**Kick-off: CNC multi-spot welder for generator rings**

Generator works still spot-weld their stainless rings one spot at a time. The rows wander and a ring takes most of a shift. We will build a CNC multi-spot welder for them, ten a year. Aim for a build cost of 90,000 euro without the control cabinet. The buyers' fitters have plain lathes and mills, so wearing parts should be standard or within their means.

**The ring**
- Two 1.5 mm sheets on 10 mm strips, 13 mm thick in all. Ring and loose tooling weigh up to 50 kg.
- Bore 898 mm, with one half-round notch of 9 mm radius. Outside diameter up to 1,530 mm.
- 96 spots in an inner row at 520 to 550 mm radius, 144 in an outer row at 710 to 740 mm, and six more anywhere between.
- Each spot needs 6 kN and 11 kA for 0.17 s. The electrodes must not bend the ring as they close.

**Targets**
- A ring in and out within 6 minutes, clamping excluded.
- Spots within 1.5 mm of their place.
- Rings arrive by overhead hoist. Loading height at most 1,350 mm.
- Floor space 4.0 m wide by 3.3 m deep with doors shut, height 2.5 m, mass 3,000 kg.
- On an emergency stop or loss of air, the electrodes open and the ring does not drop.
- It works among weld spatter and dripping water.

**What it connects to**
- The cabinet is a separate order. It runs on 380 V three-phase and holds the weld inverters, motor amplifiers and controller. It supplies 500 V at 1 kHz for welding, 220 V for motors and 24 V for control. The machine must unplug from it.
- The plant gives air at 8.5 bar, and cooling water at 3 bar and 20 L/min.

Processes and suppliers are open.

---

**How many guns, and where**

246 spots in under six minutes sets the layout. If two guns on opposite sides of the ring fire together, I need 123 closings. At 2.4 s each that is 295 s. Shuttling in and out adds 10 s, and moving the guns for the six odd spots about 10 s more: 5.3 minutes.

One gun a side, moved between the rows, would do. But its flexible shunt would carry 11 kA × √(123 × 0.17 / 295) = 2.9 kA rms, and the shunt I can buy takes 2.5 kA. With separate inner and outer guns, fired interleaved, the busier one makes 75 closings and carries 2.3 kA. So I take four guns, two on each of two facing columns.

The guns of a column fire in turn, so they share one transformer. It gives 16 kA at 50% duty, and the cost aim rules out two more. The idle gun must then keep both tips off the work.

A C-frame for each gun would halve the number of slides. But the inner C would have to pass round the rim through the outer gun's space. I separate upper and lower heads instead: eight heads, each on its own servo slide.

**Six kilonewtons in a narrow head**

The inner and outer heads of an arm share two rails. Each has 140 mm of travel, from 495 to 635 mm and from 775 to 635 mm radius, so every radius between the rows can be reached. To come that close, a head may be only 128 mm wide between its neighbours. One piston at 0.63 MPa would need a 110 mm bore, so the standard 125, which leaves 3 mm for both walls. A tandem of 80 mm bore is 98 mm square and gives (5,027 + 4,536) mm² × 0.63 MPa = 6.0 kN.

The lower cylinder works at 0.8 MPa against a stop nut on its tail rod: 2 × 4,536 × 0.8 = 7.26 kN, rated at 7.2. The upper gun cannot push it off the nut, so the ring stays at its height. The price is length. The lower stack reaches 974 mm below the middle between the heads, so I put that middle at 1,160 mm, which leaves 186 mm above the floor.

The tip's 8 mm face bears 6,000 / 50.3 = 119 MPa while hot. Plain copper would flow, so tips and holders are CuCr1Zr, turned and milled on plain machines. Water runs down a central tube into each tip, and two flats take a wrench to free its taper.

The gun line is about 115 mm in front of the rails. 6 kN × 115 mm over rails 230 mm apart puts 3 kN on each block, plus 3 kN sideways. The sideways share goes into milled shoulders, not into screws.

A 400 W servo with a 10:1 worm and a 5 mm lead ball screw moves each head at 25 mm/s. At half torque it pushes 2π × 0.635 × 10 × 0.72 / 0.005 = 5.7 kN. A head weighs about 47 kg, so this is far more than it needs. I hold the amplifier there because full torque would double what a stall puts into the bumpers. The outer screw lies 132 mm behind its yoke's screws, so a stall twists the yoke with 750 N m. Two 10 mm dowels, 94 mm apart, bear this twist and the thrust itself: 8.5 kN each, 108 MPa in shear.

**Arms and columns**

An arm is a box 260 mm high and 200 mm deep, of 10 mm front plate and a folded 6 mm shell, with I about 59 × 10⁶ mm⁴. With the gun 590 mm out, 6 kN gives 3.5 × 10⁶ N mm × 130 / I = 8 MPa and 0.03 mm of bending. Twist adds about 0.07 mm at the guns. Both columns press together, so a crossbeam between the upper arm ends resists the tilting of those ends. The lower arms stand on props.

At ten a year a casting would not repay its pattern. Columns, base, bed and carriage are welded from laser-cut S235 plate, channel and tube. Rail seats, column soles and pads are machined after welding, so welding distortion is cut away. The nut brackets and yokes are small and need true bores, so they are milled from aluminium.

**Getting a ring under the guns**

A hoist cannot reach between the arms, so the table rides out on a shuttle. Its 1,250 mm stroke leaves 435 mm between the largest ring and the heads. Only two positions matter, so an air cylinder does it more cheaply than a servo axis. It pulls with 4,536 × 0.6 = 2.7 kN against an M16 stop screw, which sets the table's axis on the gun line.

Six locators with 18 mm pins on an 880 mm circle fit the 898 mm bore with no clearance, so the pins' final size awaits the bore's tolerance from the buyer. A seventh stands in the notch and turns the ring. Six sprung straps hold it down by wing nuts.

For indexing, ring, table and fixture come to about 30 kg m². Turning 3.75° in 0.25 s takes 4.2 rad/s², or 126 N m. A 1 kW servo through 20:1 and a 20 to 80 tooth spur pair gives 230 N m. The spur pair leaves the spindle hollow for the lift's air and switch leads. A sealed crossed-roller ring carries the drum.

The lift raises the ring 50 mm for travel. Even a lower gun that has crept up to its stop nut is then 50 mm beneath it. Its 80 mm cylinder pushes 3 kN against roughly 1.5 kN of ring, table and fixture. Posts turned from plain steel would need grinding and hard chrome, so they are bought hard-chromed bar of 24.97 mm, which a fitter can saw, mill and tap. A sleeve's bore closes by up to 0.04 mm as it is pressed in. Bored to 25.09 mm, it still slides with 0.08 to 0.12 mm of play.

**Current, water, air**

Copper bars of 100 × 20 mm carry 2.9 kA rms, 1.5 A/mm², and need no water. Laminate plates and bushes insulate the guns, and silicone plugs keep spatter off the earthed screws in the live blocks. Water splits into ten branches of 2 L/min, each with a cock and a flow switch set at 1.5. Shunts and hoses hang in loops long enough for slide and ram together. The carriage's leads run in a chain, and each column unplugs at two sockets.

The gun valves return by spring to open, fed from a tank on each column. Without a check valve in its feed, a tank would empty back through a failed supply line, and a closed gun might stay shut on a hand. With one, the tank has air to spare: opening a gun's two rams fills at most 4 × 4,536 mm² × 80 mm = 1.45 L. No lower ram rises below 7.5 bar, and from there this costs the 28 L tank 1.45 × 8.5 / 28 = 0.44 bar. The tanks stand on top, where they take no floor. Shuttle and lift stop on closed-centre valves, and check valves hold the lift.

**Building and servicing it**

The columns go on the base, the crossbeam is bolted between them, and only then are the soles tightened and dowelled. Transformers and valves follow, then slides and heads. Ground shims let the outer screws run free before the yokes are reamed and dowelled. Panels, tanks and doors come next, then the bed, guide frame, carriage and table, and the hoses last. In service, a head opens by six cover screws and a column by its lift-off door.

**Check against the brief**

- Ring sizes and rows: met, 495 to 775 mm radius for rows at 520 to 740. The largest ring clears the columns by over 300 mm at its own height.
- Payload: 50 kg, met by drive (126 of 230 N m) and lift (1.5 of 3 kN).
- Force: 6.0 kN by pressure and area, with nothing over for seal friction, so to be tested. The regulator can make up a small loss. Current: 16 kA rated against 11 kA, but whether 10 V drives it through shunts, bars and ring isn't shown. The loop's resistance has to be worked out.
- Ring not bent: met on force, at worst (7.5 bar) 6.8 against 6 kN plus about 0.4 kN of ram weight. To be tested on a ring.
- Six minutes: 5.3 calculated, to be tested.
- Spots within 1.5 mm: missed at the worst fits. Gear play of 0.12 mm, or 0.21 mm with the centres 0.12 mm too far apart, at 120 mm radius is already 1.3 mm at the outer row. The lift posts' 0.12 mm at 135 mm radius adds 0.66 mm, which makes nearly 2 mm before the reducer's own play. Before release the cradle needs a setting for the gear mesh, the sleeves must be finish-bored after pressing, and the reducer's play must be added in.
- Loading height: met, 1,196 mm with the lift up.
- Floor: met, about 3.6 × 2.9 m with hoses, air valve and a ring at the loading end. Height: met, 2.15 m over the tanks.
- Mass: met on estimate, 2,300 kg. A piece-by-piece tally comes nearer 2,600, still under 3,000, so the first machine gets weighed.
- Emergency stop and loss of air: provided for, to be tested. The lift is held, and a tank cut off at 7.5 bar still has 7 bar after opening its gun. It keeps its air until its drain cock is opened, even with the plant's air shut off.
- Spatter and water: wipers, seals and plugs fitted, to be tested.
- Cabinet, air and water: connections met; the even split of the water is to be tested.
- Wearing parts: met for the catalogue guides and cylinders, for the lift posts of bought bar, and for their sleeves and the tips, which a lathe and a mill can make. Missed for the index gears, which need hobbing. Before release they must become catalogue gears, with their strength and their play at the outer row worked out first. The model still has the old gears.
- Cost: not costed. The parts list must be priced against the 90,000 euro. Shared transformers, the air shuttle and welded frames serve it.

Three tight places remain. The raised ring passes only 7 mm under the open upper tips, so a badly warped one will touch. The buyer must say how far rings warp, and the lift may need a shorter stroke. The lower inner shunt loops clear the turning fixture by 9 mm, and need tying back, as each weld's current kicks them. And the two heads of an arm share 140 mm of travel, so rows closer together than that must be welded one after the other, and more slowly. The brief's rows are at least 160 mm apart.

design.py (build123d, millimetres) builds the pieces and their assembly, and ends with product, the parts list, where each made piece names the folder of its shop programs. Part 1 of 5:

FILE: design.py
"""Four-gun CNC spot welder for generator rings: eight heads on servo slides, and a shuttle with an indexing, lifting table."""

import functools
import math
from collections import defaultdict
from contextlib import contextmanager

from build123d import *


# x is counted from the middle of the machine, y from the columns' front faces, z from the floor.
# h is the distance above or below the middle between upper and lower heads; u runs across a head, toward its wing.
WORK_Z, GUN_Y = 1160, -240

# Base and rail bed
BEAM_H, BEAM_W, BEAM_T = 220, 60, 8
FOOT, FOOT_T, PAD_T = 190, 20, 20
BEAM_Z, BEAM_TOP = FOOT_T + BEAM_H / 2, FOOT_T + BEAM_H
PAD_TOP = BEAM_TOP + PAD_T
BASE_HALF, BASE_FRONT, BASE_BACK = 1710, 5, 395
BASE_EDGE = BASE_FRONT - BEAM_W
BASE_TIES, BASE_FEET, FOOT_HOLE = (1650, 1090, 440), (1615, 575), (68, 50)
DUCTS, DUCT_D, DUCT_Z = (80, 160, 240, 320), 40, 170  # hose and cable ways in the ties
DOCK_X, DOCK_BOLT_X, DOCK_BOLT_Z, DOCK_T = (205, 350), 328, (70, 210), 20
FRAME_DOWEL = 12
BED_WEB, BED_NEAR, BED_FAR = 232, -2190, BASE_EDGE - DOCK_T
BED_TIES, BED_FEET, BED_FOOT_X = (-2130, -1500, -800), (-2105, -1250, -150), 275
BED_PADS, BED_PAD_L = (-2090, -1490, -840, -180), 200

# Columns
COL_IN, COL_OUT, COL_DEPTH, COL_TOP, WALL = 1085, 1670, 400, 1750, 10
SOLE_X, SOLE_L, SOLE_T = 1370, 680, 23
SOLE_BOLTS, SOLE_BOLT_Y = (-305, 0, 305), -28
SOLE_DOWELS = (-250, 250)
COL_BOTTOM = PAD_TOP + SOLE_T
THROAT_H, EAR_X = 278, 1027
ARM_H, ARM_HIGH, ARM_DEPTH, ARM_T, ARM_END, ARM_END_T = 460, 260, 200, 6, 380, 20
CROSS_H, CROSS_W, CROSS_T, CROSS_Y, CROSS_FLANGE_T = 250, 150, 6, 55, 15
CROSS_BOLTS = [(CROSS_Y + a * 95, b * 85) for a in (-1, 1) for b in (-1, 1)]
PROP_X = 410
JAMB_T, DOOR_T, DOOR_DEEP, DOOR_BOTTOM, HINGE_Z = 6, 2, 18, 400, (560, 1560)
PANEL_Z, PANEL_HIGH, PANEL_T, DIAL_X, DIAL_PITCH, GAUGE_Z, KNOB_Z = 1548, 234, 3, 1565, 105, 1610, 1488
DIALS = {-1: 2, 1: 3}
SHELF_X, SHELF_W, SHELF_DEEP, SHELF_T, SHELF_Z, LEVEL_Y, LEAD_X = 1535, 196, 200, 3, {-1: 882, 1: 980}, -130, 1417
TANK_X, TANK_Y, TANK_Z, TANK_D, TANK_L = 1495, 190, 1995, 296, 440
TANK_BOLTS, TANK_SEAM, TANK_BOSS = [(a * 80, b * 80) for a in (-1, 1) for b in (-1, 1)], 150, 12
TANK_FEED_Y, RELIEF_TURN, CHECK_L = 70, -60, 40
AIR_SET_X, AIR_SET_Y, AIR_SET_Z, AIR_OUT_X = 1485, -70, 755, 1290
TOP_DUCTS = {"tank": (1440, 60), "feed": (TANK_X, TANK_Y + TANK_FEED_Y), "tubes": (1180, 110), "servo": (1130, 50)}
BUNDLE_D, WAY_D = 60, 110  # holes for grommets

# Inside the columns
TRAFO_X, TRAFO_Y, TRAFO_W, TRAFO_Z, TRAFO_HIGH = 1300, 150, 200, 870, 500
TRAFO_BOLTS = [(a * 70, b * 70) for a in (-1, 1) for b in (-1, 1)]
VALVES, COILS, VALVES_X, VALVES_Z, VALVE_PITCH = 6, 8, 1420, 1560, 32
ZONES, ZONE_PORT, PRESSURE_L = (-2 * VALVE_PITCH, 0, 2 * VALVE_PITCH), 14, 50
DUMP_X, DUMP_Z, DUMP_SCREW, DUMP_PORT, DUMP_DEEP = 1595, 1560, 35, 25, 95
REGULATOR_PORT, REGULATOR_Y, ELBOW_HIGH, ELBOW_L = 35, 40, 22, 30
BOARD_Y, BOARD_Z, BOARD_L, BOARD_W, BOARD_T, STANDOFF = 220, 1560, 160, 100, 1.6, 12
BOARD_HOLES, PLUG_Y, LASER_PLUG_X = [(a * 74, b * 44) for a in (-1, 1) for b in (-1, 1)], 42, -62
MANIFOLD_X, MANIFOLD_Z, MANIFOLD_L, OUTLETS, OUTLET_L = (1540, 1610), 760, 200, (-60, -30, 0, 30, 60), 50
MAINS_Z, PLANT_Z = (490, 430), 1040
BACK_DUCTS = [*zip(MANIFOLD_X, MAINS_Z), *[(x, PLANT_Z) for x in MANIFOLD_X]]
SOCKET_X, SOCKET_Z, EARTH_Y, EARTH_Z = 1250, (420, 540), 290, (620, 680)
SOCKET_HOLES, SOCKET_CUT = [(a * 65, b * 16) for a in (-1, 1) for b in (-1, 1)], (112, 35)  # bulkhead housing, size 24B
WAY_Y, WAY_Z, HOSE_WAY_Y, THROAT_SCREWS = 105, 440, 230, [(y, z) for y in (50, 290) for z in (928, 1370)]

# Size 25 profile rail guide (HGR25, HGH25HA)
RAIL_W, RAIL_H, RAIL_PITCH, BLOCK_W, BLOCK_H, BLOCK_L = 23, 22, 60, 48, 40, 105
BLOCK_HOLES, BLOCK_TAP = [(a * 25, b * 17.5) for a in (-1, 1) for b in (-1, 1)], 8
# Seats are milled after welding and left bare; rails and blocks are pushed against the shoulder that takes their load.
SEAT_DEEP, SEAT_PLAY, SHIM_T, DOWEL = 2, 0.1, 2, 8
RAIL_SEAT_W, BLOCK_SEAT_W = RAIL_W + SEAT_PLAY, BLOCK_W + SEAT_PLAY

# Head slides
INNER_X, OUTER_X, SLIDE_STROKE = 495, 775, 140
BAR_T, BAR_W, BAR_SHOULDER, RAIL_SPREAD, MOTOR_X, MOTOR_T = 30, 118, 4, 115, 900, 25
SLIDE_MIDDLE, SLIDE_RAIL_L, RAIL_Y = (ARM_END + MOTOR_X) / 2, 510, BAR_SHOULDER - BAR_W
SLIDE_SCREWS = [SLIDE_MIDDLE + k * RAIL_PITCH for k in range(-4, 5)]
BAR_END_SCREWS, BAR_DOWEL_Y = (-85, -25), -55
DATUM_Y, DATUM_HIGH, DATUM_GAP, DATUM_LEAD_Y, BUMPER_T = -95, 41, 1, -40, 8
INNER_AXIS, OUTER_AXIS = (-110, ARM_H), (-40, 660)  # y and h of the ball screws
STAND_X, STAND_T, SHIM_SCREW = 590, 25, 28
SLEEVE_X, SLEEVE_D, SLEEVE_FLANGE, SHAFT_WAY = 835, 50, 6, 24
BEARING_IN, BEARING_OUT, BEARING_W = 15, 32, 9  # 6002
THRUST_OUT, THRUST_W = 35, 22  # a pair of 7202 B
JOURNAL_D, SEAT_D = BEARING_IN + 0.011, THRUST_OUT + 0.012  # m5 and H7
LOCK_RING_D, LOCK_RING_PITCH, LOCK_RING_L, LOCK_RING_RELIEF = 38, 1.5, 10, (38.5, 8, 11)
FIXED_X, FLOAT_D, FLOAT_DEEP = SLEEVE_X + LOCK_RING_L, BEARING_OUT + 0.012, 11  # the pair by the motor is fixed, the far 6002 floats in H7
SCREW_D, LEAD, DRIVE_D, NUT_D, NUT_L, NUT_FLANGE, BRACKET_W = 20, 5, 12, 36, 51, 10, 40  # SFU2005
NUT_HOLES = [(a * 16.6, b * 16.6) for a in (-1, 1) for b in (-1, 1)]
WORM_W, WORM_FACES, WORM_SPIGOT, WORM_OFFSET, WORM_FLANGE, SERVO_L = 92, 87, 70, 50, 80, 135  # NMRV050 with a 60 mm servo
WORM_HOLES = [(a * 30, b * 30) for a in (-1, 1) for b in (-1, 1)]

# Heads
HEAD_W, WING, HEAD_FRONT, HEAD_BACK, HEAD_L, HEAD_T, SIDE_T, COVER_T = 128, 40, -290, -152, 300, 20, 12, 6
HEAD_NEAR, HEAD_FAR = ARM_H - HEAD_L / 2 - HEAD_T, ARM_H + HEAD_L / 2 + HEAD_T
COVER_SCREWS, NUT_SCREW, YOKE_Y = (-120, 0, 120), 30, -172
YOKE_HALF, YOKE_DOWEL, YOKE_DOWEL_X, YOKE_DOWEL_L = 62, 10, 47, 45
BUMPER_UP = 135  # an outer head's bumpers lie so far toward its ball screw, which spares the slide blocks
BRACKET_HALF = RAIL_SPREAD - BAR_T / 2 - DATUM_HIGH - DATUM_GAP
RAM_RAIL_L, RAM_RAIL_SCREWS, RAM_SEAT_L, RAM_SEAT_R = 260, [k * RAIL_PITCH for k in range(-2, 3)], 276, 5.5
BACK_SEATS = [(-RAIL_SPREAD, BLOCK_SEAT_W), (0, 2 * BRACKET_HALF + 4), (RAIL_SPREAD, BLOCK_SEAT_W)]  # middle and width, for the blocks and the nut bracket
HEAD_TOOLING = [(a * 35, b * 75) for a in (-1, 1) for b in (-1, 1)]  # holes that clamp the housing on the mill
RAM, RAM_L, RAM_FOOT_H, RAM_FOOT_T, RAM_BLOCK_H, COUPLING_L = 60, 237, 250, 23, 470, 80
RAM_STROKE, RAM_OUT, LOWER_LIFT = 80, 45, 42  # the stop nuts are set so that the lower tips just meet the ring
CYL_W, CYL_BORE, CYL_BOSS, ROD_D, CYL_WALL, PISTON_T = 98, 80, 45, 25, 9, 14  # compact cylinder 80
UPPER_CYL_L, LOWER_CYL_L, LIFT_CYL_L, CYL_GRIP, PORT_IN, PORT_MIDDLE, PORT_OUT, PORT_L = 215, 240, 97, 185, 20, 95, 68, 26
CYL_HOLES = [(a * 38.5, b * 38.5) for a in (-1, 1) for b in (-1, 1)]
INSULATOR_T, BRASS_W, BRASS_DEEP, BRASS_T, BRASS_SCREW, LUG_SCREW = 3, 110, 100, 40, 43, 13
BUSH_D, BUSH_L, COLLAR_D, COLLAR_T = 12, 17, 17, 4
BRASS_H = RAM_FOOT_H - INSULATOR_T - BRASS_T
HOLDER_D, HOLDER_L, HOLDER_FLANGE, WATER_IN, WATER_OUT, WATER_SEAT = 50, 91, 20, 56, 30, 23
HOLDER_HOLES = [(a * 30, b * 22) for a in (-1, 1) for b in (-1, 1)]
TIP_D, TIP_L, TAPER_L, TUBE_D, TUBE_BORE, TUBE_L, TUBE_UP, TUBE_PITCH, TUBE_THREAD = 16, 60, 20, 6, 4, 89, 45, 0.75, 12  # tip shank 1:10
TIP_FLATS = (14, -14, -4)  # across, from and to, for the wrench
SHUNT_HIGH, SHUNT_T, SHUNT_R, SHUNT_LOOP, SHUNT_FIXED, LUG_W, ROPES = 80, 16, 72, 75, -40, 56, 5
GUN_PAD, ANGLE_PAD = 25, 5  # the one keeps the live ropes 30 mm from the ram's foot, the other leaves them bends of 60 mm or more
BUS_Y, BUS_W, BUS_T, BUS_FROM, BUS_TO, BUS_H = 110, 100, 20, 660, 1190, {1: 135, -1: 180}
ANGLE_W, ANGLE_H, ANGLE_T, ANGLE_L, ANGLE_X = 140, 80, 15, 270, 635
ANGLE_Y = GUN_Y + BRASS_DEEP / 2 + GUN_PAD + 2 * SHUNT_R + SHUNT_T + ANGLE_PAD
STAY_Y, STAY_W, STAY_T, STAY_SCREW = 100, 70, 20, 22
LAP_HOLES, OUTER_LAP, TRAFO_LAP = [(a * 22, BUS_Y - 10 + b * 22) for a in (-1, 1) for b in (-1, 1)], 710, 1150
HOSE_D, HOSE_PITCH, HOSE_TRACK, HOSE_BOW = 10, 12, 119, 60  # the guns' water hoses lie side by side on the bus bar
HOSE_TURN = {INNER_X: 517, OUTER_X: 800}  # where they leave it for their guns

# Guide frame
TUBE_W, TUBE_H, TUBE_T = 60, 80, 4
FRAME_HALF, FRAME_NEAR, FRAME_FAR, FRAME_TOP, SHOE_T = 210, -2165, 75, 605, 12
FRAME_BOTTOM, FRAME_X = PAD_TOP + SHOE_T, FRAME_HALF - TUBE_W / 2
MID_POST, SHOE_BOLT_X, SHOE_BOLT_Y = -790, 255, 50
GUIDE_Z, STRIP_T, GUIDE_L = 578, 10, 2200
STOP_Z, STOP_T, STOP_BOSS, BUFFER_T = 630, 12, 36, 25  # at both ends of the travel the buffers are squeezed by 1 mm
HARD_STOP_X, HARD_STOP_T = -115, 25
SHUTTLE_STROKE, SHUTTLE_OUT, PUSH_SPARE = 1250, 600, 10  # the piston never reaches its caps
PUSH_X, PUSH_Z, PUSH_Y, PUSH_W, PUSH_CAP, PUSH_PISTON = -315, 465, -750, 95, 49, 30  # ISO 15552, bore 80
PUSH_L = SHUTTLE_STROKE + PUSH_PISTON + 2 * (PUSH_CAP + PUSH_SPARE)
PUSH_REEDS = (PUSH_CAP + PUSH_SPARE + PUSH_PISTON / 2, PUSH_L - PUSH_CAP - PUSH_SPARE - PUSH_PISTON / 2)
PUSH_HOLES = [(a * 36, b * 36) for a in (-1, 1) for b in (-1, 1)]
CHAIN_X, CHAIN_W, CHAIN_H, CHAIN_PITCH, CHAIN_FIXED, CHAIN_LOOP, CHAIN_MOVING = 340, 80, 45, 70, -1250, -1625, -370
CHAIN_T, CHAIN_END, CHAIN_SCREW = 1.5, 40, 26
TRAY_Z, TRAY_T, TRAY_L, TRAY_Y = FRAME_BOTTOM + TUBE_H + 20, 2, 780, -1600

# Carriage; y is counted from the axis of the drum
DRUM_Y = GUN_Y - SHUTTLE_OUT
DECK_HALF, DECK_NEAR, DECK_FAR, DECK_TOP, DECK_T, SKIRT_T, APRON_T = 285, -605, 245, 650, 20, 23, 10
DECK_Z, SKIRT_Z, SHUTTLE_BLOCKS = DECK_TOP - DECK_T, 547, (-540, 170)
APRON_SCREWS, APRON_EAR = (-240, -80, 80, 240), (272, 585)
HANGER_OUT, HANGER_Y, HANGER_T, HANGER_BOLTS = -400, -580, 20, [(x, y) for x in (-250, -180) for y in (-565, -445)]
RING_IN, RING_OUT, RING_T, RING_PCD_IN, RING_PCD_OUT, RING_SCREWS = 115, 240, 28, 139, 217, 12  # crossed-roller ring RU178X
RING_Z, RING_SEAT_D, DECK_BORE = DECK_TOP - SEAT_DEEP, RING_OUT + 0.15, 186  # the seat holds the gears' centre distance within 0.12
MODULE, GEAR_TEETH, PINION_TEETH, GEAR_T, GEAR_Z, GEAR_PCD, GEAR_BORE, BACKLASH = 3, 80, 20, 30, 590, 85, 60, 0.06
PINION_Y, PINION_HUB, PINION_BORE, KEYWAY_W, KEYWAY_DEEP = -MODULE * (GEAR_TEETH + PINION_TEETH) / 2, 12, 22, 6, 2.8  # DIN 6885
LEG_X, LEG_Y, LEG_L, GEAR_DOWEL = 70, -175, 80, 10
CRADLE_Z, CRADLE_T, CRADLE_SCREWS = 560, 15, [(a * LEG_X, LEG_Y + b * 25) for a in (-1, 1) for b in (-1, 1)]
GUARD_Y, GUARD_Z, GUARD_T = -49, CRADLE_Z + CRADLE_T, 2
REDUCER_HOLES, UNION_SCREW, UNION_D, UNION_KEY = [(a * 35, b * 35) for a in (-1, 1) for b in (-1, 1)], 38, 30, (8, 3.3)
UNION_PORTS, SLIP_RING_Z = (-30, -52), -90

# Drum, lift and fixture
INDEX_TURN, LIFT_STROKE = -22.5, 50
DRUM_D, DRUM_T, DRUM_BOTTOM, DRUM_TOP, WINDOWS, WINDOW_ANGLE, FIRST_PILLAR = 370, 10, 654, 853, 6, 46, -105
FLOOR_Z, FLOOR_T, LID_T, SPIGOT_D, SPINDLE_D = 690, 15, 15, 70, 164
WINDOW_Z = (FLOOR_Z + FLOOR_T + 5, DRUM_TOP - 18)
POSTS, POST_PCD, POST_D, POST_L, SLEEVE_SEAT = 8, 270, 25, 208, 36
POST_FLATS = (22, -28, -14)  # across, from and to; a spanner reaches them with the lift up
SLEEVE_CLIP = (34, 1.75)  # groove and thickness of a DIN 471 circlip 36
LIFT_Z, LIFT_T, UPRIGHT_Y, UPRIGHT_T = DRUM_TOP + LID_T, 20, 200, 20
CHEEK_HALF, CHEEK_T, CHEEK_BOTTOM, CHEEK_TOP, CHEEK_GAP, CHEEK_ARCH = 282, 20, 893, 1122, 158, 990
CHEEK_SCREWS = [(a * x, 918 + 46 * k) for a in (-1, 1) for x in (189, 252) for k in range(4)]
REST_SCREW_Z, RESTS, TIE_X, TIE_Z, TIE_T, FLAG_X, FLAG_T, FLAG_SCREWS = 972, (47, 133), 51, (878, 914), 12, -112, 5, (880, 898)
TABLE_D, TABLE_T, TABLE_SCREWS = 940, 15, (-240, 0, 240)
TABLE_BORE = 300
TABLE_TOP = CHEEK_TOP + INSULATOR_T + TABLE_T
# The work is two stainless sheets of 1.5 mm on 10 x 15 mm strips, 40 kg at full reach; each spot joins one sheet to a strip.
WORK_SEAT, WORK_T = 6, 1.5 + 10 + 1.5  # the ring lies so far above the table, and is so thick
CLAMPS, CLAMP_PCD, CLAMP_TURN, LOCATOR_PCD, KEY_AT = 6, 820, 30, 880, (-50, -340)
LOCATOR_TURN = CLAMP_TURN - 3  # each locator stands just clockwise of a strap's nose, and stops it as the wing nut is tightened
DRIVER_PCD, DRIVER_TURN = 898, 240  # a seventh stands half in a notch of the ring's bore, and turns the ring
CLAMP_HEEL, CLAMP_REACH, CLAMP_NOSE, CLAMP_HIGH = (-32, -18), 48, WORK_SEAT + WORK_T, 33
SPRING_D, SPRING_WIRE, SPRING_FREE = 14.4, 1.2, 22

# Metric threads: pitch, clearance hole, counterbore, cap head across, hexagon head and thin nut across flats and high
PITCH = {3: 0.5, 4: 0.7, 5: 0.8, 6: 1, 8: 1.25, 10: 1.5, 12: 1.75, 16: 2}
CLEAR = {3: 3.4, 4: 4.5, 5: 5.5, 6: 6.6, 8: 9, 10: 11, 12: 13.5, 16: 17.5}
COUNTERBORE, LEAD_IN = {6: 11, 8: 15}, 0.5
EDGE_BREAK = 0.3  # on cut edges that a hand meets
CAP = {3: 5.5, 4: 7, 5: 8.5, 6: 10, 8: 13, 10: 16}
HEXAGON, THIN_NUT = {8: (13, 5.3), 10: (16, 6.4), 12: (18, 7.5), 16: (24, 10)}, {10: (16, 5), 16: (24, 8), 20: (30, 10)}
G_QUARTER, G_HALF = (13.157, 1.337), (20.955, 1.814)  # pipe threads: diameter and pitch
WASHERS = {6: (6.4, 12, 1.6), 8: (8.4, 16, 1.6), 16: (17, 30, 3), 20: (21, 37, 3)}  # bore, across, thick

STEEL, SHEET, ALLOY, COPPER, BRASS, LAMINATE = "mild steel S235", "steel DC01", "aluminium 6061-T6", "copper", "brass C360", "phenolic laminate"
ELECTRODE_COPPER = "copper CuCr1Zr"  # ISO 5182 A2/2, bought hardened
GREY, YELLOW, BLACK = "#c3c6d0 paint", "#f2a90a paint", "#17181a paint"
X, Y, Z = Vector(1, 0, 0), Vector(0, 1, 0), Vector(0, 0, 1)
SIDES = (-1, 1)
ON_END = (Align.CENTER, Align.CENTER, Align.MIN)

PIECES, MAKERS, HOLES, NOTED = {}, {}, {}, []


# ---------------------------------------------------------------- features

def piece(name, **entry):
    """Enters a piece in the parts list, and keeps the list of its holes for screws and machines."""
    def enter(make):
        @functools.cache
        def once():
            NOTED.clear()
            part = make()
            HOLES[name] = list(NOTED)
            return part
        once.piece = name
        PIECES[name], MAKERS[name] = entry, once
        return once
    return enter


def made(name, material=STEEL, finish=GREY, **more):
    return piece(name, folder=name.lower().replace(" ", "_"), material=material, finish=finish, **more)


def bought(name, sold_as, material, finish, grams, **more):
    return piece(name, bought=sold_as, material=material, finish=finish, grams=grams, **more)


def thread(d, pitch, start, end, male=True):
    """A thread along z."""
    return [{"male": male, "d": d, "pitch": pitch, "from": [0, 0, start], "to": [0, 0, end]}]


def place(at, x=None, y=None, z=None):
    """A place with two of its axes given; with z alone, a round piece's."""
    if x is None and y is None:
        return Location(Plane(Vector(at), z_dir=Z if z is None else z))
    return Location(Plane(Vector(at), x_dir=y.cross(z) if x is None else x, z_dir=x.cross(y) if z is None else z))


def on(z, points):
    return [(x, y, z) for x, y in points]


def circle_of(count, pcd, first=0):
    turns = [math.radians(first + 360 * k / count) for k in range(count)]
    return [(pcd / 2 * math.cos(t), pcd / 2 * math.sin(t)) for t in turns]


def outline(*corners):
    """A polygon through its corners, either way round."""
    area = sum(a[0] * b[1] - a[1] * b[0] for a, b in zip(corners, corners[1:] + corners[:1]))
    return Polygon(*(corners if area > 0 else corners[::-1]), align=None)


def rectangle(x0, x1, y0, y1, radius=0, mode=Mode.ADD):
    with Locations(((x0 + x1) / 2, (y0 + y1) / 2)):
        size = abs(x1 - x0), abs(y1 - y0)
        return RectangleRounded(*size, radius, mode=mode) if radius else Rectangle(*size, mode=mode)


def openings(points, d):
    with Locations(*points):
        Circle(d / 2, mode=Mode.SUBTRACT)


def block(x0, x1, y0, y1, z0, z1, mode=Mode.ADD):
    with Locations(((x0 + x1) / 2, (y0 + y1) / 2, (z0 + z1) / 2)):
        Box(abs(x1 - x0), abs(y1 - y0), abs(z1 - z0), mode=mode)


def rods(points, along, d, length, mode=Mode.ADD):
    with Locations(*[place(p, z=along) for p in points]):
        Cylinder(d / 2, length, align=ON_END, mode=mode)


def drilled(points, along, d, depth, point=False, **kind):
    """Holes from the points inward; a blind one ends in the drill's point."""
    rods(points, along, d, depth, Mode.SUBTRACT)
    if point:
        with Locations(*[place(Vector(p) + along * depth, z=along) for p in points]):
            Cone(d / 2, 0, 0.3 * d, align=ON_END, mode=Mode.SUBTRACT)
    NOTED.extend(dict(at=Vector(p), along=along, d=d, depth=depth, blind=point, **kind) for p in points)


def bored(points, along, d, depth):
    """Bored seats, with a lead-in."""
    drilled(points, along, d, depth, fit=True)
    with Locations(*[place(p, z=along) for p in points]):
        Cone(d / 2 + LEAD_IN, d / 2, LEAD_IN, align=ON_END, mode=Mode.SUBTRACT)


def clearance(points, along, m, depth, sunk=0, countersunk=False, tag=None, wide=None):
    """Clearance holes for M screws: plain, counterbored so deep, countersunk, or so wide that the piece can be set."""
    drilled(points, along, wide or CLEAR[m], depth, screw=m, sunk=sunk, countersink=countersunk and 2.24 * m, tag=tag)
    if sunk:
        rods(points, along, COUNTERBORE[m], sunk, Mode.SUBTRACT)
    if countersunk:
        with Locations(*[place(p, z=along) for p in points]):
            Cone(1.12 * m, m / 2, 0.62 * m, align=ON_END, mode=Mode.SUBTRACT)


def tapped(points, along, m, depth, blind=False, pitch=None):
    """Tapped holes; a blind one is drilled three pitches deeper."""
    pitch = pitch or PITCH[m]
    drilled(points, along, round(m - pitch + 0.001, 1), depth + 3 * pitch * blind, blind, tap=m, pitch=pitch, tap_depth=depth)
    rods(points, along, m, depth, Mode.SUBTRACT)


def reamed(points, along, d, depth, blind=False):
    """H7 holes for dowels."""
    drilled(points, along, d - 0.2, depth + 0.5 * blind, blind, ream=d)
    rods(points, along, d, depth, Mode.SUBTRACT)


def spanner_flats(across, z0, z1):
    for a in SIDES:
        block(a * across / 2, a * across, -across, across, z0, z1, Mode.SUBTRACT)


def flat(t):
    """The sketch as a plate about the XY plane, so that it serves either hand when turned over."""
    extrude(amount=t / 2, both=True)


def break_edges(axis=Axis.Z, windows=False):
    """Breaks the cut edges round both faces that look along the axis, and those of their windows too if asked."""
    ends = faces().filter_by(axis).sort_by(axis)
    chamfer([edge for face in (ends[0], ends[-1]) for edge in (face if windows else face.outer_wire()).edges()], EDGE_BREAK)
    NOTED.append(dict(windows=windows))


def channel(length):
    with BuildSketch(Plane.YZ) as section:
        rectangle(-BEAM_H / 2, BEAM_H / 2, 0, BEAM_W)
        rectangle(BEAM_T - BEAM_H / 2, BEAM_H / 2 - BEAM_T, BEAM_T, BEAM_W, mode=Mode.SUBTRACT)
    extrude(section.sketch, length / 2, both=True)


def box_tube(length, w=TUBE_W, h=TUBE_H, t=TUBE_T):
    with BuildSketch(Plane.YZ) as section:
        RectangleRounded(w, h, 2 * t)
        RectangleRounded(w - 2 * t, h - 2 * t, t, mode=Mode.SUBTRACT)
    extrude(section.sketch, length / 2, both=True)


def tray(length, width, t, r, flanges):
    """A sheet on z = 0, with flanges {side: height} bent up at its edges; side is 0, 90, 180 or 270 degrees from +x."""
    zone = {side: (r + t) * (side in flanges) for side in (0, 90, 180, 270)}
    x0, x1, y0, y1 = zone[180] - length / 2, length / 2 - zone[0], zone[270] - width / 2, width / 2 - zone[90]
    block(x0, x1, y0, y1, 0, t)
    for side, high in flanges.items():
        at, span = {0: ((x1, (y0 + y1) / 2), y1 - y0), 180: ((x0, (y0 + y1) / 2), y1 - y0), 90: (((x0 + x1) / 2, y1), x1 - x0),
                    270: (((x0 + x1) / 2, y0), x1 - x0)}[side]
        relief = t * any((side + turn) % 360 in flanges for turn in (90, 270))
        with BuildSketch(Plane(place((*at, 0), x=X.rotate(Axis.Z, side), y=Z))) as section:
            with Locations((0, r + t)):
                Circle(r + t)
                Circle(r, mode=Mode.SUBTRACT)
            rectangle(0, r + t, 0, r + t, mode=Mode.INTERSECT)
            rectangle(r, r + t, r + t, high)
        extrude(section.sketch, span / 2 - relief, both=True)


def break_tray_edges(t):
    """Breaks both edges of each face that the laser leaves on a tray of thickness t."""
    across = lambda edge: edge.length < t + 0.1
    cut = faces().filter_by(GeomType.PLANE).filter_by(lambda face: face.area < t * face.outer_wire().length / 2)
    chamfer(cut.edges().filter_by(across, reverse=True), EDGE_BREAK)


def turned(*profile):
    """Revolves the corners (radius, z) about Z, and notes them for the lathe."""
    with BuildSketch(Plane.XZ) as section:
        outline(*profile)
    revolve(section.sketch, Axis.Z)
    NOTED.append(dict(profile=profile))


def hexagon(at, along, across, length, mode=Mode.ADD):
    with BuildSketch(Plane(place(at, z=along))) as section:
        RegularPolygon(across / 2, 6, major_radius=False)
    extrude(section.sketch, length, mode=mode)


def involute_gaps(teeth, z, length):
    """Cuts 20 degree involute teeth into a blank; the first tooth lies on +x."""
    pitch_r, pressure = MODULE * teeth / 2, math.radians(20)
    base_r, root_r, tip_r = pitch_r * math.cos(pressure), pitch_r - 1.25 * MODULE, pitch_r + MODULE + 0.2
    involute = lambda r: math.tan(a := math.acos(min(base_r / r, 1))) - a
    half_gap = lambda r: (math.pi * MODULE / 2 + BACKLASH) / (2 * pitch_r) - involute(pitch_r) + involute(r)
    start = max(base_r, root_r)
    flank = [(r * math.cos(half_gap(r)), r * math.sin(half_gap(r))) for r in (start + (tip_r - start) * (k / 5) ** 1.5 for k in range(6))]
    root = (root_r * math.cos(half_gap(start)), root_r * math.sin(half_gap(start)))
    with BuildSketch() as gap:
        with BuildLine():
            Spline(*flank)
            Spline(*[(x, -y) for x, y in flank])
            Polyline(flank[-1], (tip_r + 1, 0), (flank[-1][0], -flank[-1][1]))
            Polyline(*([flank[0]] * (start > root_r)), root, (root[0], -root[1]), *([(flank[0][0], -flank[0][1])] * (start > root_r)))
        make_face()
    with BuildSketch(Plane.XY.offset(z)) as gaps:
        with PolarLocations(0, teeth, 180 / teeth):
            add(gap.sketch)
    extrude(gaps.sketch, length, dir=Z, mode=Mode.SUBTRACT)


# ---------------------------------------------------------------- base and rail bed

@made("Base beam")
def make_base_beam():
    with BuildPart() as p:
        channel(2 * BASE_HALF)
        break_edges(Axis.X)
    return p.part


TIE_DUCTS = [(y - COL_DEPTH / 2, BEAM_Z - DUCT_Z) for y in DUCTS]


@made("Base tie")
def make_base_tie():
    with BuildPart() as p:
        channel(BASE_BACK - BASE_FRONT)
        drilled(on(0, TIE_DUCTS), Z, DUCT_D, BEAM_T)
    return p.part


@made("Foot")
def make_foot():
    with BuildPart() as p:
        with BuildSketch():
            RectangleRounded(FOOT, FOOT, 3)
            openings([(FOOT_HOLE[0], -FOOT_HOLE[1])], 20)  # for an M16 anchor
        flat(FOOT_T)
        tapped([(*FOOT_HOLE, FOOT_T / 2)], -Z, 12, FOOT_T)  # for a levelling screw
    return p.part


@made("Column pad")
def make_column_pad():
    with BuildPart() as p:
        with BuildSketch():
            rectangle(-SOLE_L / 2, SOLE_L / 2, BASE_EDGE, BASE_EDGE + 80)
        flat(PAD_T)
        tapped([(x, SOLE_BOLT_Y, PAD_T / 2) for x in SOLE_BOLTS], -Z, 16, PAD_T)
        reamed([(x, SOLE_BOLT_Y, PAD_T / 2) for x in SOLE_DOWELS], -Z, FRAME_DOWEL, PAD_T)
    return p.part


@made("Dock plate")
def make_dock_plate():
    with BuildPart() as p:
        with BuildSketch():
            rectangle(*DOCK_X, FOOT_T + BEAM_T, BEAM_TOP - BEAM_T)
        flat(DOCK_T)
        tapped([(DOCK_BOLT_X, z, DOCK_T / 2) for z in DOCK_BOLT_Z], -Z, 12, DOCK_T)
        reamed([(DOCK_BOLT_X, BEAM_Z, DOCK_T / 2)], -Z, FRAME_DOWEL, DOCK_T)
    return p.part


@made("Bed beam")
def make_bed_beam():
    with BuildPart() as p:
        channel(BED_FAR - BED_NEAR)
        break_edges(Axis.X)
    return p.part


@made("Bed tie")
def make_bed_tie():
    with BuildPart() as p:
        channel(2 * BED_WEB)
    return p.part


@made("Bed flange")
def make_bed_flange():
    with BuildPart() as p:
        with BuildSketch():
            rectangle(-360, 360, FOOT_T, PAD_TOP + 5, 3)
        flat(DOCK_T)
        break_edges()
        clearance([(s * DOCK_BOLT_X, z, DOCK_T / 2) for s in SIDES for z in DOCK_BOLT_Z], -Z, 12, DOCK_T)
        reamed([(s * DOCK_BOLT_X, BEAM_Z, DOCK_T / 2) for s in SIDES], -Z, FRAME_DOWEL, DOCK_T)
    return p.part


@made("Bed pad")
def make_bed_pad():
    with BuildPart() as p:
        with BuildSketch():
            rectangle(FRAME_HALF - TUBE_W, BED_WEB + BEAM_W, -BED_PAD_L / 2, BED_PAD_L / 2, 3)
        flat(PAD_T)
        break_edges()
        tapped([(SHOE_BOLT_X, b * SHOE_BOLT_Y, PAD_T / 2) for b in SIDES], -Z, 12, PAD_T)
    return p.part


@made("Bed end pad")
def make_bed_end_pad():
    with BuildPart() as p:
        with BuildSketch():
            RectangleRounded(2 * (BED_WEB + BEAM_W), BED_PAD_L, 3)
        flat(PAD_T)
        break_edges()
        tapped([(a * SHOE_BOLT_X, b * SHOE_BOLT_Y, PAD_T / 2) for a in SIDES for b in SIDES], -Z, 12, PAD_T)
    return p.part


# ---------------------------------------------------------------- columns

def dial_places(side):
    return [DIAL_X - k * DIAL_PITCH for k in range(DIALS[side])]


def panel_ends(side):
    return dial_places(side)[-1] - 58, DIAL_X + 58


def panel_screws(side):
    x0, x1 = panel_ends(side)
    return [(x, PANEL_Z + b * (PANEL_HIGH / 2 - 10)) for x in (x0 + 10, x1 - 10) for b in SIDES]


def shelf_screws(side):
    return [(SHELF_X + a * 70, SHELF_Z[side] + 35) for a in SIDES]


def lead_way(side):
    return LEAD_X, SHELF_Z[side] + SHELF_T + 6


def column_face(side):
    """The C of a column: its back, two ears and two arms."""
    near, far = ARM_H - ARM_HIGH / 2, ARM_H + ARM_HIGH / 2
    x0, x1 = panel_ends(side)
    with BuildSketch() as face:
        rectangle(COL_IN, COL_OUT, COL_BOTTOM, COL_TOP)
        for v in SIDES:
            rectangle(ARM_END, COL_IN, WORK_Z + v * near, WORK_Z + v * far)
            rectangle(EAR_X, COL_IN, WORK_Z + v * THROAT_H, WORK_Z + v * near)
        rectangle(x0 + 20, x1 - 20, PANEL_Z - 96, PANEL_Z + 96, 10, Mode.SUBTRACT)
        openings([(AIR_OUT_X, AIR_SET_Z)], 28)
    extrude(face.sketch, WALL / 2, both=True)
    break_edges()
    tapped(on(WALL / 2, panel_screws(side)), -Z, 5, WALL)
    tapped(on(WALL / 2, shelf_screws(side)), -Z, 6, WALL)
    tapped([(*lead_way(side), WALL / 2)], -Z, 12, WALL, pitch=1.5)  # for the gland of the laser's lead


@made("Left column face")
def make_left_column_face():
    with BuildPart() as p:
        column_face(-1)
    return p.part


@made("Right column face")
def make_right_column_face():
    with BuildPart() as p:
        column_face(1)
        tapped([(AIR_SET_X + a * 45, AIR_SET_Z + 55, WALL / 2) for a in SIDES], -Z, 8, WALL)
    return p.part


@made("Column back")
def make_column_back():
    with BuildPart() as p:
        with BuildSketch():
            rectangle(COL_IN, COL_OUT, COL_BOTTOM, COL_TOP)
            openings(BACK_DUCTS, DUCT_D)
            with Locations(*[(SOCKET_X, z) for z in SOCKET_Z]):
                RectangleRounded(*SOCKET_CUT, 3, mode=Mode.SUBTRACT)
        flat(WALL)
        break_edges()
        tapped([(SOCKET_X + a, z + b, WALL / 2) for a, b in SOCKET_HOLES for z in SOCKET_Z], -Z, 4, WALL)
        clearance([(VALVES_X + a * 90, VALVES_Z, WALL / 2) for a in SIDES], -Z, 6, WALL)
        clearance([(DUMP_X, DUMP_Z + a * DUMP_SCREW, WALL / 2) for a in SIDES], -Z, 6, WALL)
        clearance([(x, MANIFOLD_Z + a * 45, WALL / 2) for x in MANIFOLD_X for a in SIDES], -Z, 6, WALL)
    return p.part


@made("Column wall")
def make_column_wall():
    with BuildPart() as p:
        with BuildSketch():
            rectangle(WALL, COL_DEPTH - WALL, COL_BOTTOM, COL_TOP - WALL)
            rectangle(40, 300, 945, 1350, 15, Mode.SUBTRACT)
            openings([(WAY_Y, WAY_Z)], WAY_D)  # way for the lower heads' tubes and cables
        flat(WALL)
        tapped(on(WALL / 2, THROAT_SCREWS), -Z, 8, WALL)
        tapped([(BOARD_Y + x, BOARD_Z + y, WALL / 2) for x, y in BOARD_HOLES], -Z, 3, WALL)
        tapped([(EARTH_Y, z, WALL / 2) for z in EARTH_Z], -Z, 10, WALL)  # left bare for the earth lugs
    return p.part


@made("Column top")
def make_column_top():
    with BuildPart() as p:
        with BuildSketch():
            rectangle(COL_IN, COL_OUT, WALL, COL_DEPTH - WALL)
            openings([TOP_DUCTS["tank"], TOP_DUCTS["feed"], TOP_DUCTS["servo"]], DUCT_D)
            openings([TOP_DUCTS["tubes"]], BUNDLE_D)
        flat(WALL)
        break_edges()
        tapped([(TANK_X + x, TANK_Y + y, WALL / 2) for x, y in TANK_BOLTS], -Z, 8, WALL)
    return p.part


@made("Column sole")
def make_column_sole():
    with BuildPart() as p:
        with BuildSketch():
            RectangleRounded(SOLE_L, COL_DEPTH - 2 * BASE_EDGE, 3)
            RectangleRounded(520, 320, 20, mode=Mode.SUBTRACT)
        flat(SOLE_T)
        break_edges()
        clearance([(x, b * (COL_DEPTH / 2 - SOLE_BOLT_Y), SOLE_T / 2) for x in SOLE_BOLTS for b in SIDES], -Z, 16, SOLE_T, wide=20)
        reamed([(x, COL_DEPTH / 2 - SOLE_BOLT_Y, SOLE_T / 2) for x in SOLE_DOWELS], -Z, FRAME_DOWEL, SOLE_T)
    return p.part


@made("Transformer shelf")
def make_transformer_shelf():
    with BuildPart() as p:
        with BuildSketch():
            rectangle(TRAFO_X - 105, TRAFO_X + 105, WALL + 0.1, COL_DEPTH - WALL - 0.1)
            rectangle(TRAFO_X - 70, TRAFO_X + 70, 280, 360, 15, Mode.SUBTRACT)
        flat(WALL)
        clearance([(TRAFO_X + x, TRAFO_Y + y, WALL / 2) for x, y in TRAFO_BOLTS], -Z, 10, WALL)
    return p.part


@made("Door jamb")
def make_door_jamb():
    with BuildPart() as p:
        with BuildSketch():
            rectangle(WALL + 0.1, COL_DEPTH - WALL - 0.1, COL_BOTTOM, COL_TOP - WALL)
            rectangle(35, 350, DOOR_BOTTOM + 35, COL_TOP - 45, 15, Mode.SUBTRACT)
        flat(JAMB_T)
    return p.part


@made("Door boss")
def make_door_boss():
    with BuildPart() as p:
        turned((0, 0), (8, 0), (8, DOOR_DEEP - DOOR_T), (0, DOOR_DEEP - DOOR_T))
        tapped([(0, 0, DOOR_DEEP - DOOR_T)], -Z, 6, DOOR_DEEP - DOOR_T)
    return p.part


DOOR_HIGH, DOOR_Z = COL_TOP - DOOR_BOTTOM, (COL_TOP + DOOR_BOTTOM) / 2
DOOR_TRAY = (COL_DEPTH, DOOR_HIGH, DOOR_T, DOOR_T, dict.fromkeys((0, 90, 180, 270), DOOR_DEEP))
DOOR_SCREW_Y, DOOR_SCREW_Z = 370, 350
DOOR_SWING = {-1: 185.5, 1: 108.5}  # to the laser's shelf, and to the air valve


@made("Door", SHEET)
def make_door():
    with BuildPart() as p:
        tray(*DOOR_TRAY)
        break_tray_edges(DOOR_T)
        clearance([(DOOR_SCREW_Y - COL_DEPTH / 2, b * DOOR_SCREW_Z, 0) for b in SIDES], Z, 6, DOOR_T)
    return p.part


HINGE, HINGE_OFF = "weld-on lift-off hinge 12 x 60", 6.5


def hinge_half(way):
    rods([(0, 0, 0)], way * Z, 12, 30)
    block(0, HINGE_OFF, 0, HINGE_OFF, 0, way * 26)


@bought("Hinge pin", HINGE, STEEL, GREY, 32)
def make_hinge_pin():
    with BuildPart() as p:
        hinge_half(-1)
        rods([(0, 0, 0)], Z, 7, 20)
    return p.part


@bought("Hinge socket", HINGE, STEEL, GREY, 22)
def make_hinge_socket():
    with BuildPart() as p:
        hinge_half(1)
        rods([(0, 0, 0)], Z, 7.1, 22, Mode.SUBTRACT)
    return p.part


ARM_TRAY = (COL_IN - ARM_END, ARM_HIGH, ARM_T, 8, dict.fromkeys((90, 270), ARM_DEPTH - WALL))


@made("Arm shell")
def make_arm_shell():
    with BuildPart() as p:
        tray(*ARM_TRAY)
        drilled([(0, 0, 0)], Z, 12, ARM_T)  # vent
    return p.part


@made("Arm end")
def make_arm_end():
    with BuildPart() as p:
        with BuildSketch():
            rectangle(HEAD_BACK + 6, ARM_DEPTH, -ARM_HIGH / 2, ARM_HIGH / 2, 3)
            rectangle(HEAD_BACK - HEAD_T - 3, HEAD_BACK + 20, -25, 25, 3)  # meets the inner head's bumper
        flat(ARM_END_T)
        break_edges()
        drilled([(INNER_AXIS[0], 0, ARM_END_T / 2)], -Z, SHAFT_WAY, ARM_END_T)
        bored([(INNER_AXIS[0], 0, ARM_END_T / 2)], -Z, FLOAT_D, FLOAT_DEEP)
        tapped(on(ARM_END_T / 2, CROSS_BOLTS), -Z, 10, ARM_END_T)
    return p.part


DATUM_X = {INNER_X: INNER_X - BRACKET_W / 2, OUTER_X: OUTER_X + BRACKET_W / 2}


@made("Rail bar")
def make_rail_bar():
    with BuildPart() as p:
        with BuildSketch():
            rectangle(ARM_END, MOTOR_X, -BAR_W, 0)
        flat(BAR_T)
        block(ARM_END, MOTOR_X, -BAR_W, RAIL_Y, -RAIL_SEAT_W / 2, RAIL_SEAT_W / 2, Mode.SUBTRACT)
        tapped([(x, RAIL_Y, 0) for x in SLIDE_SCREWS], Y, 6, 14, blind=True)
        tapped([(MOTOR_X, y, 0) for y in BAR_END_SCREWS], -X, 10, 23, blind=True)
        reamed([(MOTOR_X, BAR_DOWEL_Y, 0)], -X, DOWEL, 17, blind=True)
        tapped([(STAND_X - STAND_T / 2, OUTER_AXIS[0] + a * SHIM_SCREW, BAR_T / 2) for a in SIDES], -Z, 8, BAR_T)
        tapped([(x, DATUM_Y, BAR_T / 2) for x in DATUM_X.values()], -Z, 12, BAR_T, pitch=1)
        drilled([(DATUM_X[INNER_X], DATUM_LEAD_Y, BAR_T / 2)], -Z, 8, BAR_T)  # for the lead of the inner datum switch
    return p.part


def bus_stay(v):
    """Reaches from an arm to its bus angle; y counts as h."""
    end = BUS_H[v] + BUS_T / 2 + ANGLE_T + INSULATOR_T
    with BuildSketch() as face:
        rectangle(-STAY_W / 2, STAY_W / 2, end, ARM_H - ARM_HIGH / 2)
    extrude(face.sketch, STAY_T / 2, both=True)
    tapped([(a * STAY_SCREW, end, 0) for a in SIDES], Y, 8, 19, blind=True)


@made("Upper bus stay")
def make_upper_bus_stay():
    with BuildPart() as p:
        bus_stay(1)
    return p.part


@made("Lower bus stay")
def make_lower_bus_stay():
    with BuildPart() as p:
        bus_stay(-1)
    return p.part


@made("Arm prop")
def make_arm_prop():
    top = WORK_Z - ARM_H - ARM_HIGH / 2
    with BuildPart() as p:
        with BuildSketch():
            outline((BASE_EDGE + 10, BEAM_TOP), (220, BEAM_TOP), (180, top), (0, top))
        flat(PAD_T)
    return p.part


@made("Crossbeam")
def make_crossbeam():
    with BuildPart() as p:
        box_tube(2 * (ARM_END - ARM_END_T - CROSS_FLANGE_T), CROSS_W, CROSS_H, CROSS_T)
    return p.part


@made("Crossbeam flange")
def make_crossbeam_flange():
    with BuildPart() as p:
        with BuildSketch():
            rectangle(CROSS_Y - 115, CROSS_Y + 115, -ARM_HIGH / 2, ARM_HIGH / 2, 3)
            openings([(CROSS_Y, 0)], 60)
        flat(CROSS_FLANGE_T)
        break_edges()
        clearance(on(CROSS_FLANGE_T / 2, CROSS_BOLTS), -Z, 10, CROSS_FLANGE_T)
    return p.part


# ---------------------------------------------------------------- air, water and current at the columns

def gauge_panel(side):
    with BuildSketch() as face:
        rectangle(*panel_ends(side), PANEL_Z - PANEL_HIGH / 2, PANEL_Z + PANEL_HIGH / 2, 3)
        openings([(x, GAUGE_Z) for x in dial_places(side)], 52.5)
        openings([(x, KNOB_Z) for x in dial_places(side)], 42.5)
    extrude(face.sketch, PANEL_T / 2, both=True)
    break_edges()
    clearance(on(PANEL_T / 2, panel_screws(side)), -Z, 5, PANEL_T)


@made("Left panel", SHEET)
def make_left_panel():
    with BuildPart() as p:
        gauge_panel(-1)
    return p.part


@made("Right panel", SHEET)
def make_right_panel():
    with BuildPart() as p:
        gauge_panel(1)
    return p.part


GAUGE = "panel pressure gauge 50 mm, 0 to 10 bar, with its ring nut"


@bought("Gauge", GAUGE, STEEL, BLACK, 110, threads=thread(52, 1.5, 0, -20))
def make_gauge():
    with BuildPart() as p:
        turned((0, -45), (6, -45), (6, -26), (26, -26), (26, 0), (31, 0), (31, 4), (28, 8), (23, 8), (23, 5), (24, 5), (24, 3), (0, 3))
    return p.part


@bought("Gauge dial", GAUGE, "ABS", "white plastic", 5)
def make_gauge_dial():
    with BuildPart() as p:
        rods([(0, 0, 3)], Z, 48, 2)
        with Locations((0, 0, 5)):
            with PolarLocations(20, 11, -45, 297):
                Box(5, 1, 1, mode=Mode.SUBTRACT)
        with Locations(Location((4, 4, 5), 45)):
            Box(24, 2, 1.5, align=ON_END)
    return p.part


def ring_nut(d, across):
    turned((d / 2, 0), (across / 2, 0), (across / 2, 6), (across / 2 - 1, 7), (d / 2, 7))


@bought("Gauge nut", "ring nut M52 x 1.5", "acetal (POM)", "black plastic", 8, threads=thread(52, 1.5, 0, 7, male=False))
def make_gauge_nut():
    with BuildPart() as p:
        ring_nut(52, 60)
    return p.part


@bought("Regulator", "air pressure regulator G1/2, 0.5 to 8.5 bar, panel mounting", "zinc", "#b9b6a4 plastic", 450, threads=thread(42, 1.5, 0, 14))
def make_regulator():
    with BuildPart() as p:
        turned((0, -80), (22, -80), (22, -62), (30, -62), (30, 0), (21, 0), (21, 14), (19.5, 14), (19.5, 54), (17, 58), (0, 58))
        with Locations((0, 0, 42)):
            with PolarLocations(20.5, 12):
                Cylinder(2.5, 34, mode=Mode.SUBTRACT)
        rods([(0, -REGULATOR_PORT, -REGULATOR_Y)], Y, 28, 2 * REGULATOR_PORT)
        for b in SIDES:
            tapped([(0, b * REGULATOR_PORT, -REGULATOR_Y)], -b * Y, G_HALF[0], 14, pitch=G_HALF[1])
    return p.part


@bought("Air elbow", "push-in swivel elbow G1/2 for 10 mm tube", BRASS, "nickel", 55, threads=thread(*G_HALF, 0, -11))
def make_air_elbow():
    with BuildPart() as p:
        hexagon((0, 0, 0), Z, 24, 8)
        rods([(0, 0, 0)], -Z, G_HALF[0], 11)
        rods([(0, 0, 8)], Z, 19, ELBOW_HIGH + 2)
        rods([(0, 0, ELBOW_HIGH)], Y, 17, ELBOW_L)
    return p.part


@bought("Regulator nut", "panel nut M42 x 1.5", "acetal (POM)", "#b9b6a4 plastic", 10, threads=thread(42, 1.5, 0, 7, male=False))
def make_regulator_nut():
    with BuildPart() as p:
        ring_nut(42, 64)
    return p.part


SHELF_TRAY = (SHELF_W, SHELF_DEEP, SHELF_T, SHELF_T, {0: 50, 90: 58, 180: 50})


@made("Laser shelf", SHEET)
def make_laser_shelf():
    with BuildPart() as p:
        tray(*SHELF_TRAY)
        clearance([(0, LEVEL_Y + SHELF_DEEP / 2, 0)], Z, 8, SHELF_T)
        clearance([(x - SHELF_X, SHELF_DEEP / 2 - SHELF_T, z - SHELF_Z[1]) for x, z in shelf_screws(1)], Y, 6, SHELF_T)
    return p.part


LEVEL = "self-levelling line laser 24 V 1 W, class 2, on its levelling base"


@bought("Laser base", LEVEL, "ABS", "black plastic", 250)
def make_laser_base():
    feet = circle_of(3, 124, -90)
    with BuildPart() as p:
        turned((0, 0), (8, 0), (8, 56), (44, 56), (48, 62), (48, 84), (0, 84))
        with Locations((0, 0, 68)):
            with PolarLocations(50, 3, -90):
                Box(44, 22, 12)
        rods(on(0, feet), Z, 7, 64)
        rods(on(20, feet), Z, 19, 20)
        tapped([(0, 0, 0)], Z, 8, 18)
    return p.part

@bought("Line laser", LEVEL, "ABS", "#1d7a3a plastic", 700)
def make_line_laser():
    with BuildPart() as p:
        turned((0, 84), (50, 84), (50, 160), (46, 166), (44, 208), (36, 218), (0, 218))
        with Locations((0, 0, 198)):
            with PolarLocations(42, 4):
                Box(18, 14, 44, mode=Mode.SUBTRACT)  # beam windows
        rods([(0, -40, 108)], -Y, 30, 22)  # switch and pendulum lock
        block(-24, 24, 40, 54, 100, 155)
    return p.part


@piece("Cable gland", bought="GLAND M12", finish="light grey plastic")
def make_cable_gland():
    with BuildPart() as p:
        turned((0, -8), (6, -8), (6, 5.5), (8.4, 5.5), (8.4, 16), (6, 22), (0, 22))
        hexagon((0, 0, 0), Z, 15, 3.5)
        rods([(0, 0, -8)], Z, 6.5, 30, Mode.SUBTRACT)
    return p.part


RELIEF_WAY = Z.rotate(Axis.X, RELIEF_TURN)


@bought("Air tank", "air receiver 28 L, 10 bar, certified, on saddles", STEEL, YELLOW, 15000)
def make_air_tank():
    r, straight, rise = TANK_D / 2, TANK_L / 2 - 50, TANK_Z - COL_TOP
    with BuildPart() as p:
        with BuildSketch(Plane.YZ):
            outline((-105, -rise), (105, -rise), (75, -100), (-75, -100))
        extrude(amount=110, both=True)
        block(-104, 104, -110, 110, -rise + 6, 0, Mode.SUBTRACT)
        block(-55, 55, -110, 110, -rise, 0, Mode.SUBTRACT)
        rods([(a * TANK_SEAM - 3, 0, 0) for a in SIDES], X, TANK_D + 3, 6)  # the seams of its ends
        for wall, mode in ((0, Mode.ADD), (3, Mode.SUBTRACT)):
            with BuildSketch():
                with BuildLine():
                    crown = ThreePointArc((straight + 28 - wall, r - wall), (TANK_L / 2 - 6 - wall, r / 2), (TANK_L / 2 - wall, 0))
                    mirror(crown, Plane.YZ)
                    Line(crown @ 0, (-(crown @ 0).X, r - wall))
                    Line(crown @ 1, (-(crown @ 1).X, 0))
                make_face()
                knuckles = vertices().group_by(Axis.Y)[-1]
                fillet(knuckles, 20 - wall)
            revolve(axis=Axis.X, mode=mode)
        for way in (-Y, -Z, RELIEF_WAY):
            rods([way * (r - 2)], way, 34, TANK_BOSS + 2)
        feed = Vector(0, TANK_FEED_Y, -r - TANK_BOSS)
        for mouth, way, across, length in ((-Y * (r + 28), Y, 20, 16), (feed, Z, 34, 42)):  # outlet and feed
            rods([mouth], way, across, length)
            rods([mouth], way, 12, 60, Mode.SUBTRACT)
        tapped([feed], Z, G_HALF[0], 14, pitch=G_HALF[1])  # for the check valve
        for way in (-Z, RELIEF_WAY):  # drain and safety valve
            tapped([way * (r + TANK_BOSS)], -way, G_QUARTER[0], TANK_BOSS + 5, pitch=G_QUARTER[1])
        clearance(on(6 - rise, TANK_BOLTS), -Z, 8, 6)
    return p.part


def pipe_stud():
    """A G1/4 thread under a hexagon."""
    rods([(0, 0, 0)], -Z, G_QUARTER[0], 10)
    hexagon((0, 0, 0), Z, 19, 8)


PIPE_STUD = thread(*G_QUARTER, 0, -10)


@bought("Drain cock", "drain ball valve G1/4, 16 bar", "brass CW617N", "brass", 70, threads=PIPE_STUD)
def make_drain_cock():
    with BuildPart() as p:
        pipe_stud()
        turned((0, 8), (10, 8), (10, 32), (5, 35), (5, 48), (0, 48))
        rods([(0, 0, 20)], -Y, 8, 16)
        block(-4, 26, -19, -16, 16, 24)
    return p.part


@bought("Safety valve", "sealed safety valve G1/4, 10 bar, 2,400 L/min, with test ring", "brass CW617N", "brass", 60, threads=PIPE_STUD)
def make_safety_valve():
    with BuildPart() as p:
        pipe_stud()
        turned((0, 8), (9, 8), (9, 44), (2, 46), (2, 54), (0, 54))
    return p.part


@bought("Check valve", "air check valve G1/2, 16 bar, free flow toward its thread, push-in for 16 mm hose", BRASS, "nickel", 150, threads=thread(*G_HALF, 0, -11))
def make_check_valve():
    """Keeps a tank's air when the supply fails."""
    with BuildPart() as p:
        hexagon((0, 0, 0), Z, 27, 24)
        rods([(0, 0, 0)], -Z, G_HALF[0], 11)
        rods([(0, 0, 24)], Z, 24, CHECK_L - 24)
    return p.part


@bought("Pressure switch", "air pressure switch G1/4, set 1 to 10 bar, 24 V 100 mA", BRASS, "nickel", 80, threads=PIPE_STUD)
def make_pressure_switch():
    with BuildPart() as p:
        pipe_stud()
        turned((0, 8), (11, 8), (11, 40), (6, 42), (6, PRESSURE_L), (0, PRESSURE_L))
    return p.part


@bought("Dump valve", "monitored two-channel 3/2 exhaust valve G1/2 with soft start and silencer, 24 V 4 W", ALLOY, "aluminium", 1100)
def make_dump_valve():
    with BuildPart() as p:
        block(-35, 35, -50, 50, 0, 70)
        block(-25, 25, 50, 90, 15, 55)  # coils
        rods([(0, -50, 35)], -Y, 36, 50)  # silencer
        rods([(0, b * DUMP_PORT, 70) for b in SIDES], Z, 24, DUMP_DEEP - 70)
        tapped([(0, b * DUMP_SCREW, 0) for b in SIDES], Z, 6, 14)
    return p.part


AIR_SET = "air set G3/4: lockable venting ball valve, filter, regulator with gauge, lubricator, on its bracket"


@bought("Air set", AIR_SET, "zinc", "#a9a595 paint", 3800)
def make_air_set():
    with BuildPart() as p:
        rods([(AIR_OUT_X - AIR_SET_X, 0, 0)], X, 34, 350)
        rods([(AIR_OUT_X - AIR_SET_X, -17, 0)], Y, 26, 80)
        for x, across, bowl, drop in ((-106, 100, 76, 108), (105, 92, 66, 200)):  # lubricator, filter
            block(x - across / 2, x + across / 2, -45, 45, -36, 30)
            rods([(x, 0, -36)], -Z, bowl, drop - 36)
        rods([(-106, 0, -108)], -Z, 44, 82)
        rods([(-106, 0, 30)], Z, 24, 36)
        rods([(105, 0, -200)], -Z, 26, 60)
        rods([(0, 0, -72)], Z, 68, 115)  # regulator
        rods([(0, 0, 43)], Z, 30, 28)
        rods([(0, -30, 0)], -Y, 50, 34)
        block(-60, 60, -AIR_SET_Y - 4, -AIR_SET_Y, -10, 70)
        block(-20, 20, 25, -AIR_SET_Y - 4, -10, 10)
        clearance([(a * 45, -AIR_SET_Y - 4, 55) for a in SIDES], Y, 8, 4)
    return p.part


@bought("Air valve", AIR_SET, "brass CW617N", "brass", 400)
def make_air_valve():
    with BuildPart() as p:
        hexagon((155, 0, 0), X, 36, 80)
        rods([(235, 0, 0)], X, 24, 45)
        rods([(195, 0, 0)], -Y, 14, 30)
        block(187, 203, -34, -30, -90, 8)
    return p.part


TRANSFORMER = "welding transformer 160 kVA, 1 kHz, 500 V to 10 V DC, 16 kA at 50% duty, 40 kA short-circuit, water-cooled rectifier, earthed secondary, thermostat and current coil"


@bought("Transformer", TRANSFORMER, "electrical steel M270-35A", "#3d4f66 paint", 48000)
def make_transformer():
    with BuildPart() as p:
        with BuildSketch():
            RectangleRounded(TRAFO_W, TRAFO_W, 15)
        extrude(amount=TRAFO_HIGH)
        for z in (60, TRAFO_HIGH - 100):
            with Locations((0, 0, z + 20)):
                with GridLocations(1, TRAFO_W, 1, 2):
                    Box(140, 8, 40, mode=Mode.SUBTRACT)
        block(TRAFO_W / 2, TRAFO_W / 2 + 40, -50, 50, 200, 300)  # primary terminal box
        rods([(TRAFO_W / 2, 0, z) for z in (90, 130)], X, 16, 25)  # water
        tapped(on(0, TRAFO_BOLTS), Z, 10, 22)
    return p.part


@bought("Transformer terminal", TRANSFORMER, COPPER, "copper", 2000)
def make_transformer_terminal():
    with BuildPart() as p:
        with BuildSketch():
            rectangle(TRAFO_LAP - 40, TRAFO_X - TRAFO_W / 2, BUS_Y - BUS_W / 2, BUS_Y + BUS_W / 2)
        flat(25)
        tapped([(TRAFO_LAP + x, y, 12.5) for x, y in LAP_HOLES], -Z, 10, 25)
    return p.part


@made("Bus bar", COPPER, "copper")
def make_bus_bar():
    with BuildPart() as p:
        with BuildSketch():
            rectangle(BUS_FROM, BUS_TO, BUS_Y - BUS_W / 2, BUS_Y + BUS_W / 2)
        flat(BUS_T)
        clearance([(lap + x, y, BUS_T / 2) for lap in (TRAFO_LAP,) for x, y in LAP_HOLES], -Z, 10, BUS_T, tag="transformer")
        clearance([(OUTER_LAP + x, y, BUS_T / 2) for x, y in LAP_HOLES], -Z, 10, BUS_T, tag="angle")
    return p.part


@made("Bus angle", COPPER, "copper")
def make_bus_angle():
    lug_z = BRASS_H + BRASS_T / 2 - BUS_H[-1] - BUS_T / 2
    with BuildPart() as p:
        with BuildSketch(Plane.YZ):
            outline((0, 0), (ANGLE_W, 0), (ANGLE_W, ANGLE_T), (ANGLE_T, ANGLE_T), (ANGLE_T, ANGLE_H), (0, ANGLE_H))
        extrude(amount=ANGLE_L / 2, both=True)
        tapped([(a * (OUTER_LAP - ANGLE_X) + x, y - ANGLE_Y, 0) for a in SIDES for x, y in LAP_HOLES], Z, 10, ANGLE_T)
        clearance([(a * (OUTER_X + SHUNT_FIXED - ANGLE_X) + b * LUG_SCREW, ANGLE_T, lug_z) for a in SIDES for b in SIDES], -Y, 8, ANGLE_T)
        drilled([(0, STAY_Y + b * STAY_SCREW - ANGLE_Y, 0) for b in SIDES], Z, BUSH_D + 0.2, ANGLE_T)
    return p.part


@made("Bus insulator", LAMINATE, "#8a7426 plastic")
def make_bus_insulator():
    with BuildPart() as p:
        with BuildSketch():
            RectangleRounded(STAY_T + 20, STAY_W + 20, 3)
        flat(INSULATOR_T)
        drilled([(0, b * STAY_SCREW, INSULATOR_T / 2) for b in SIDES], -Z, BUSH_D + 0.2, INSULATOR_T)
    return p.part
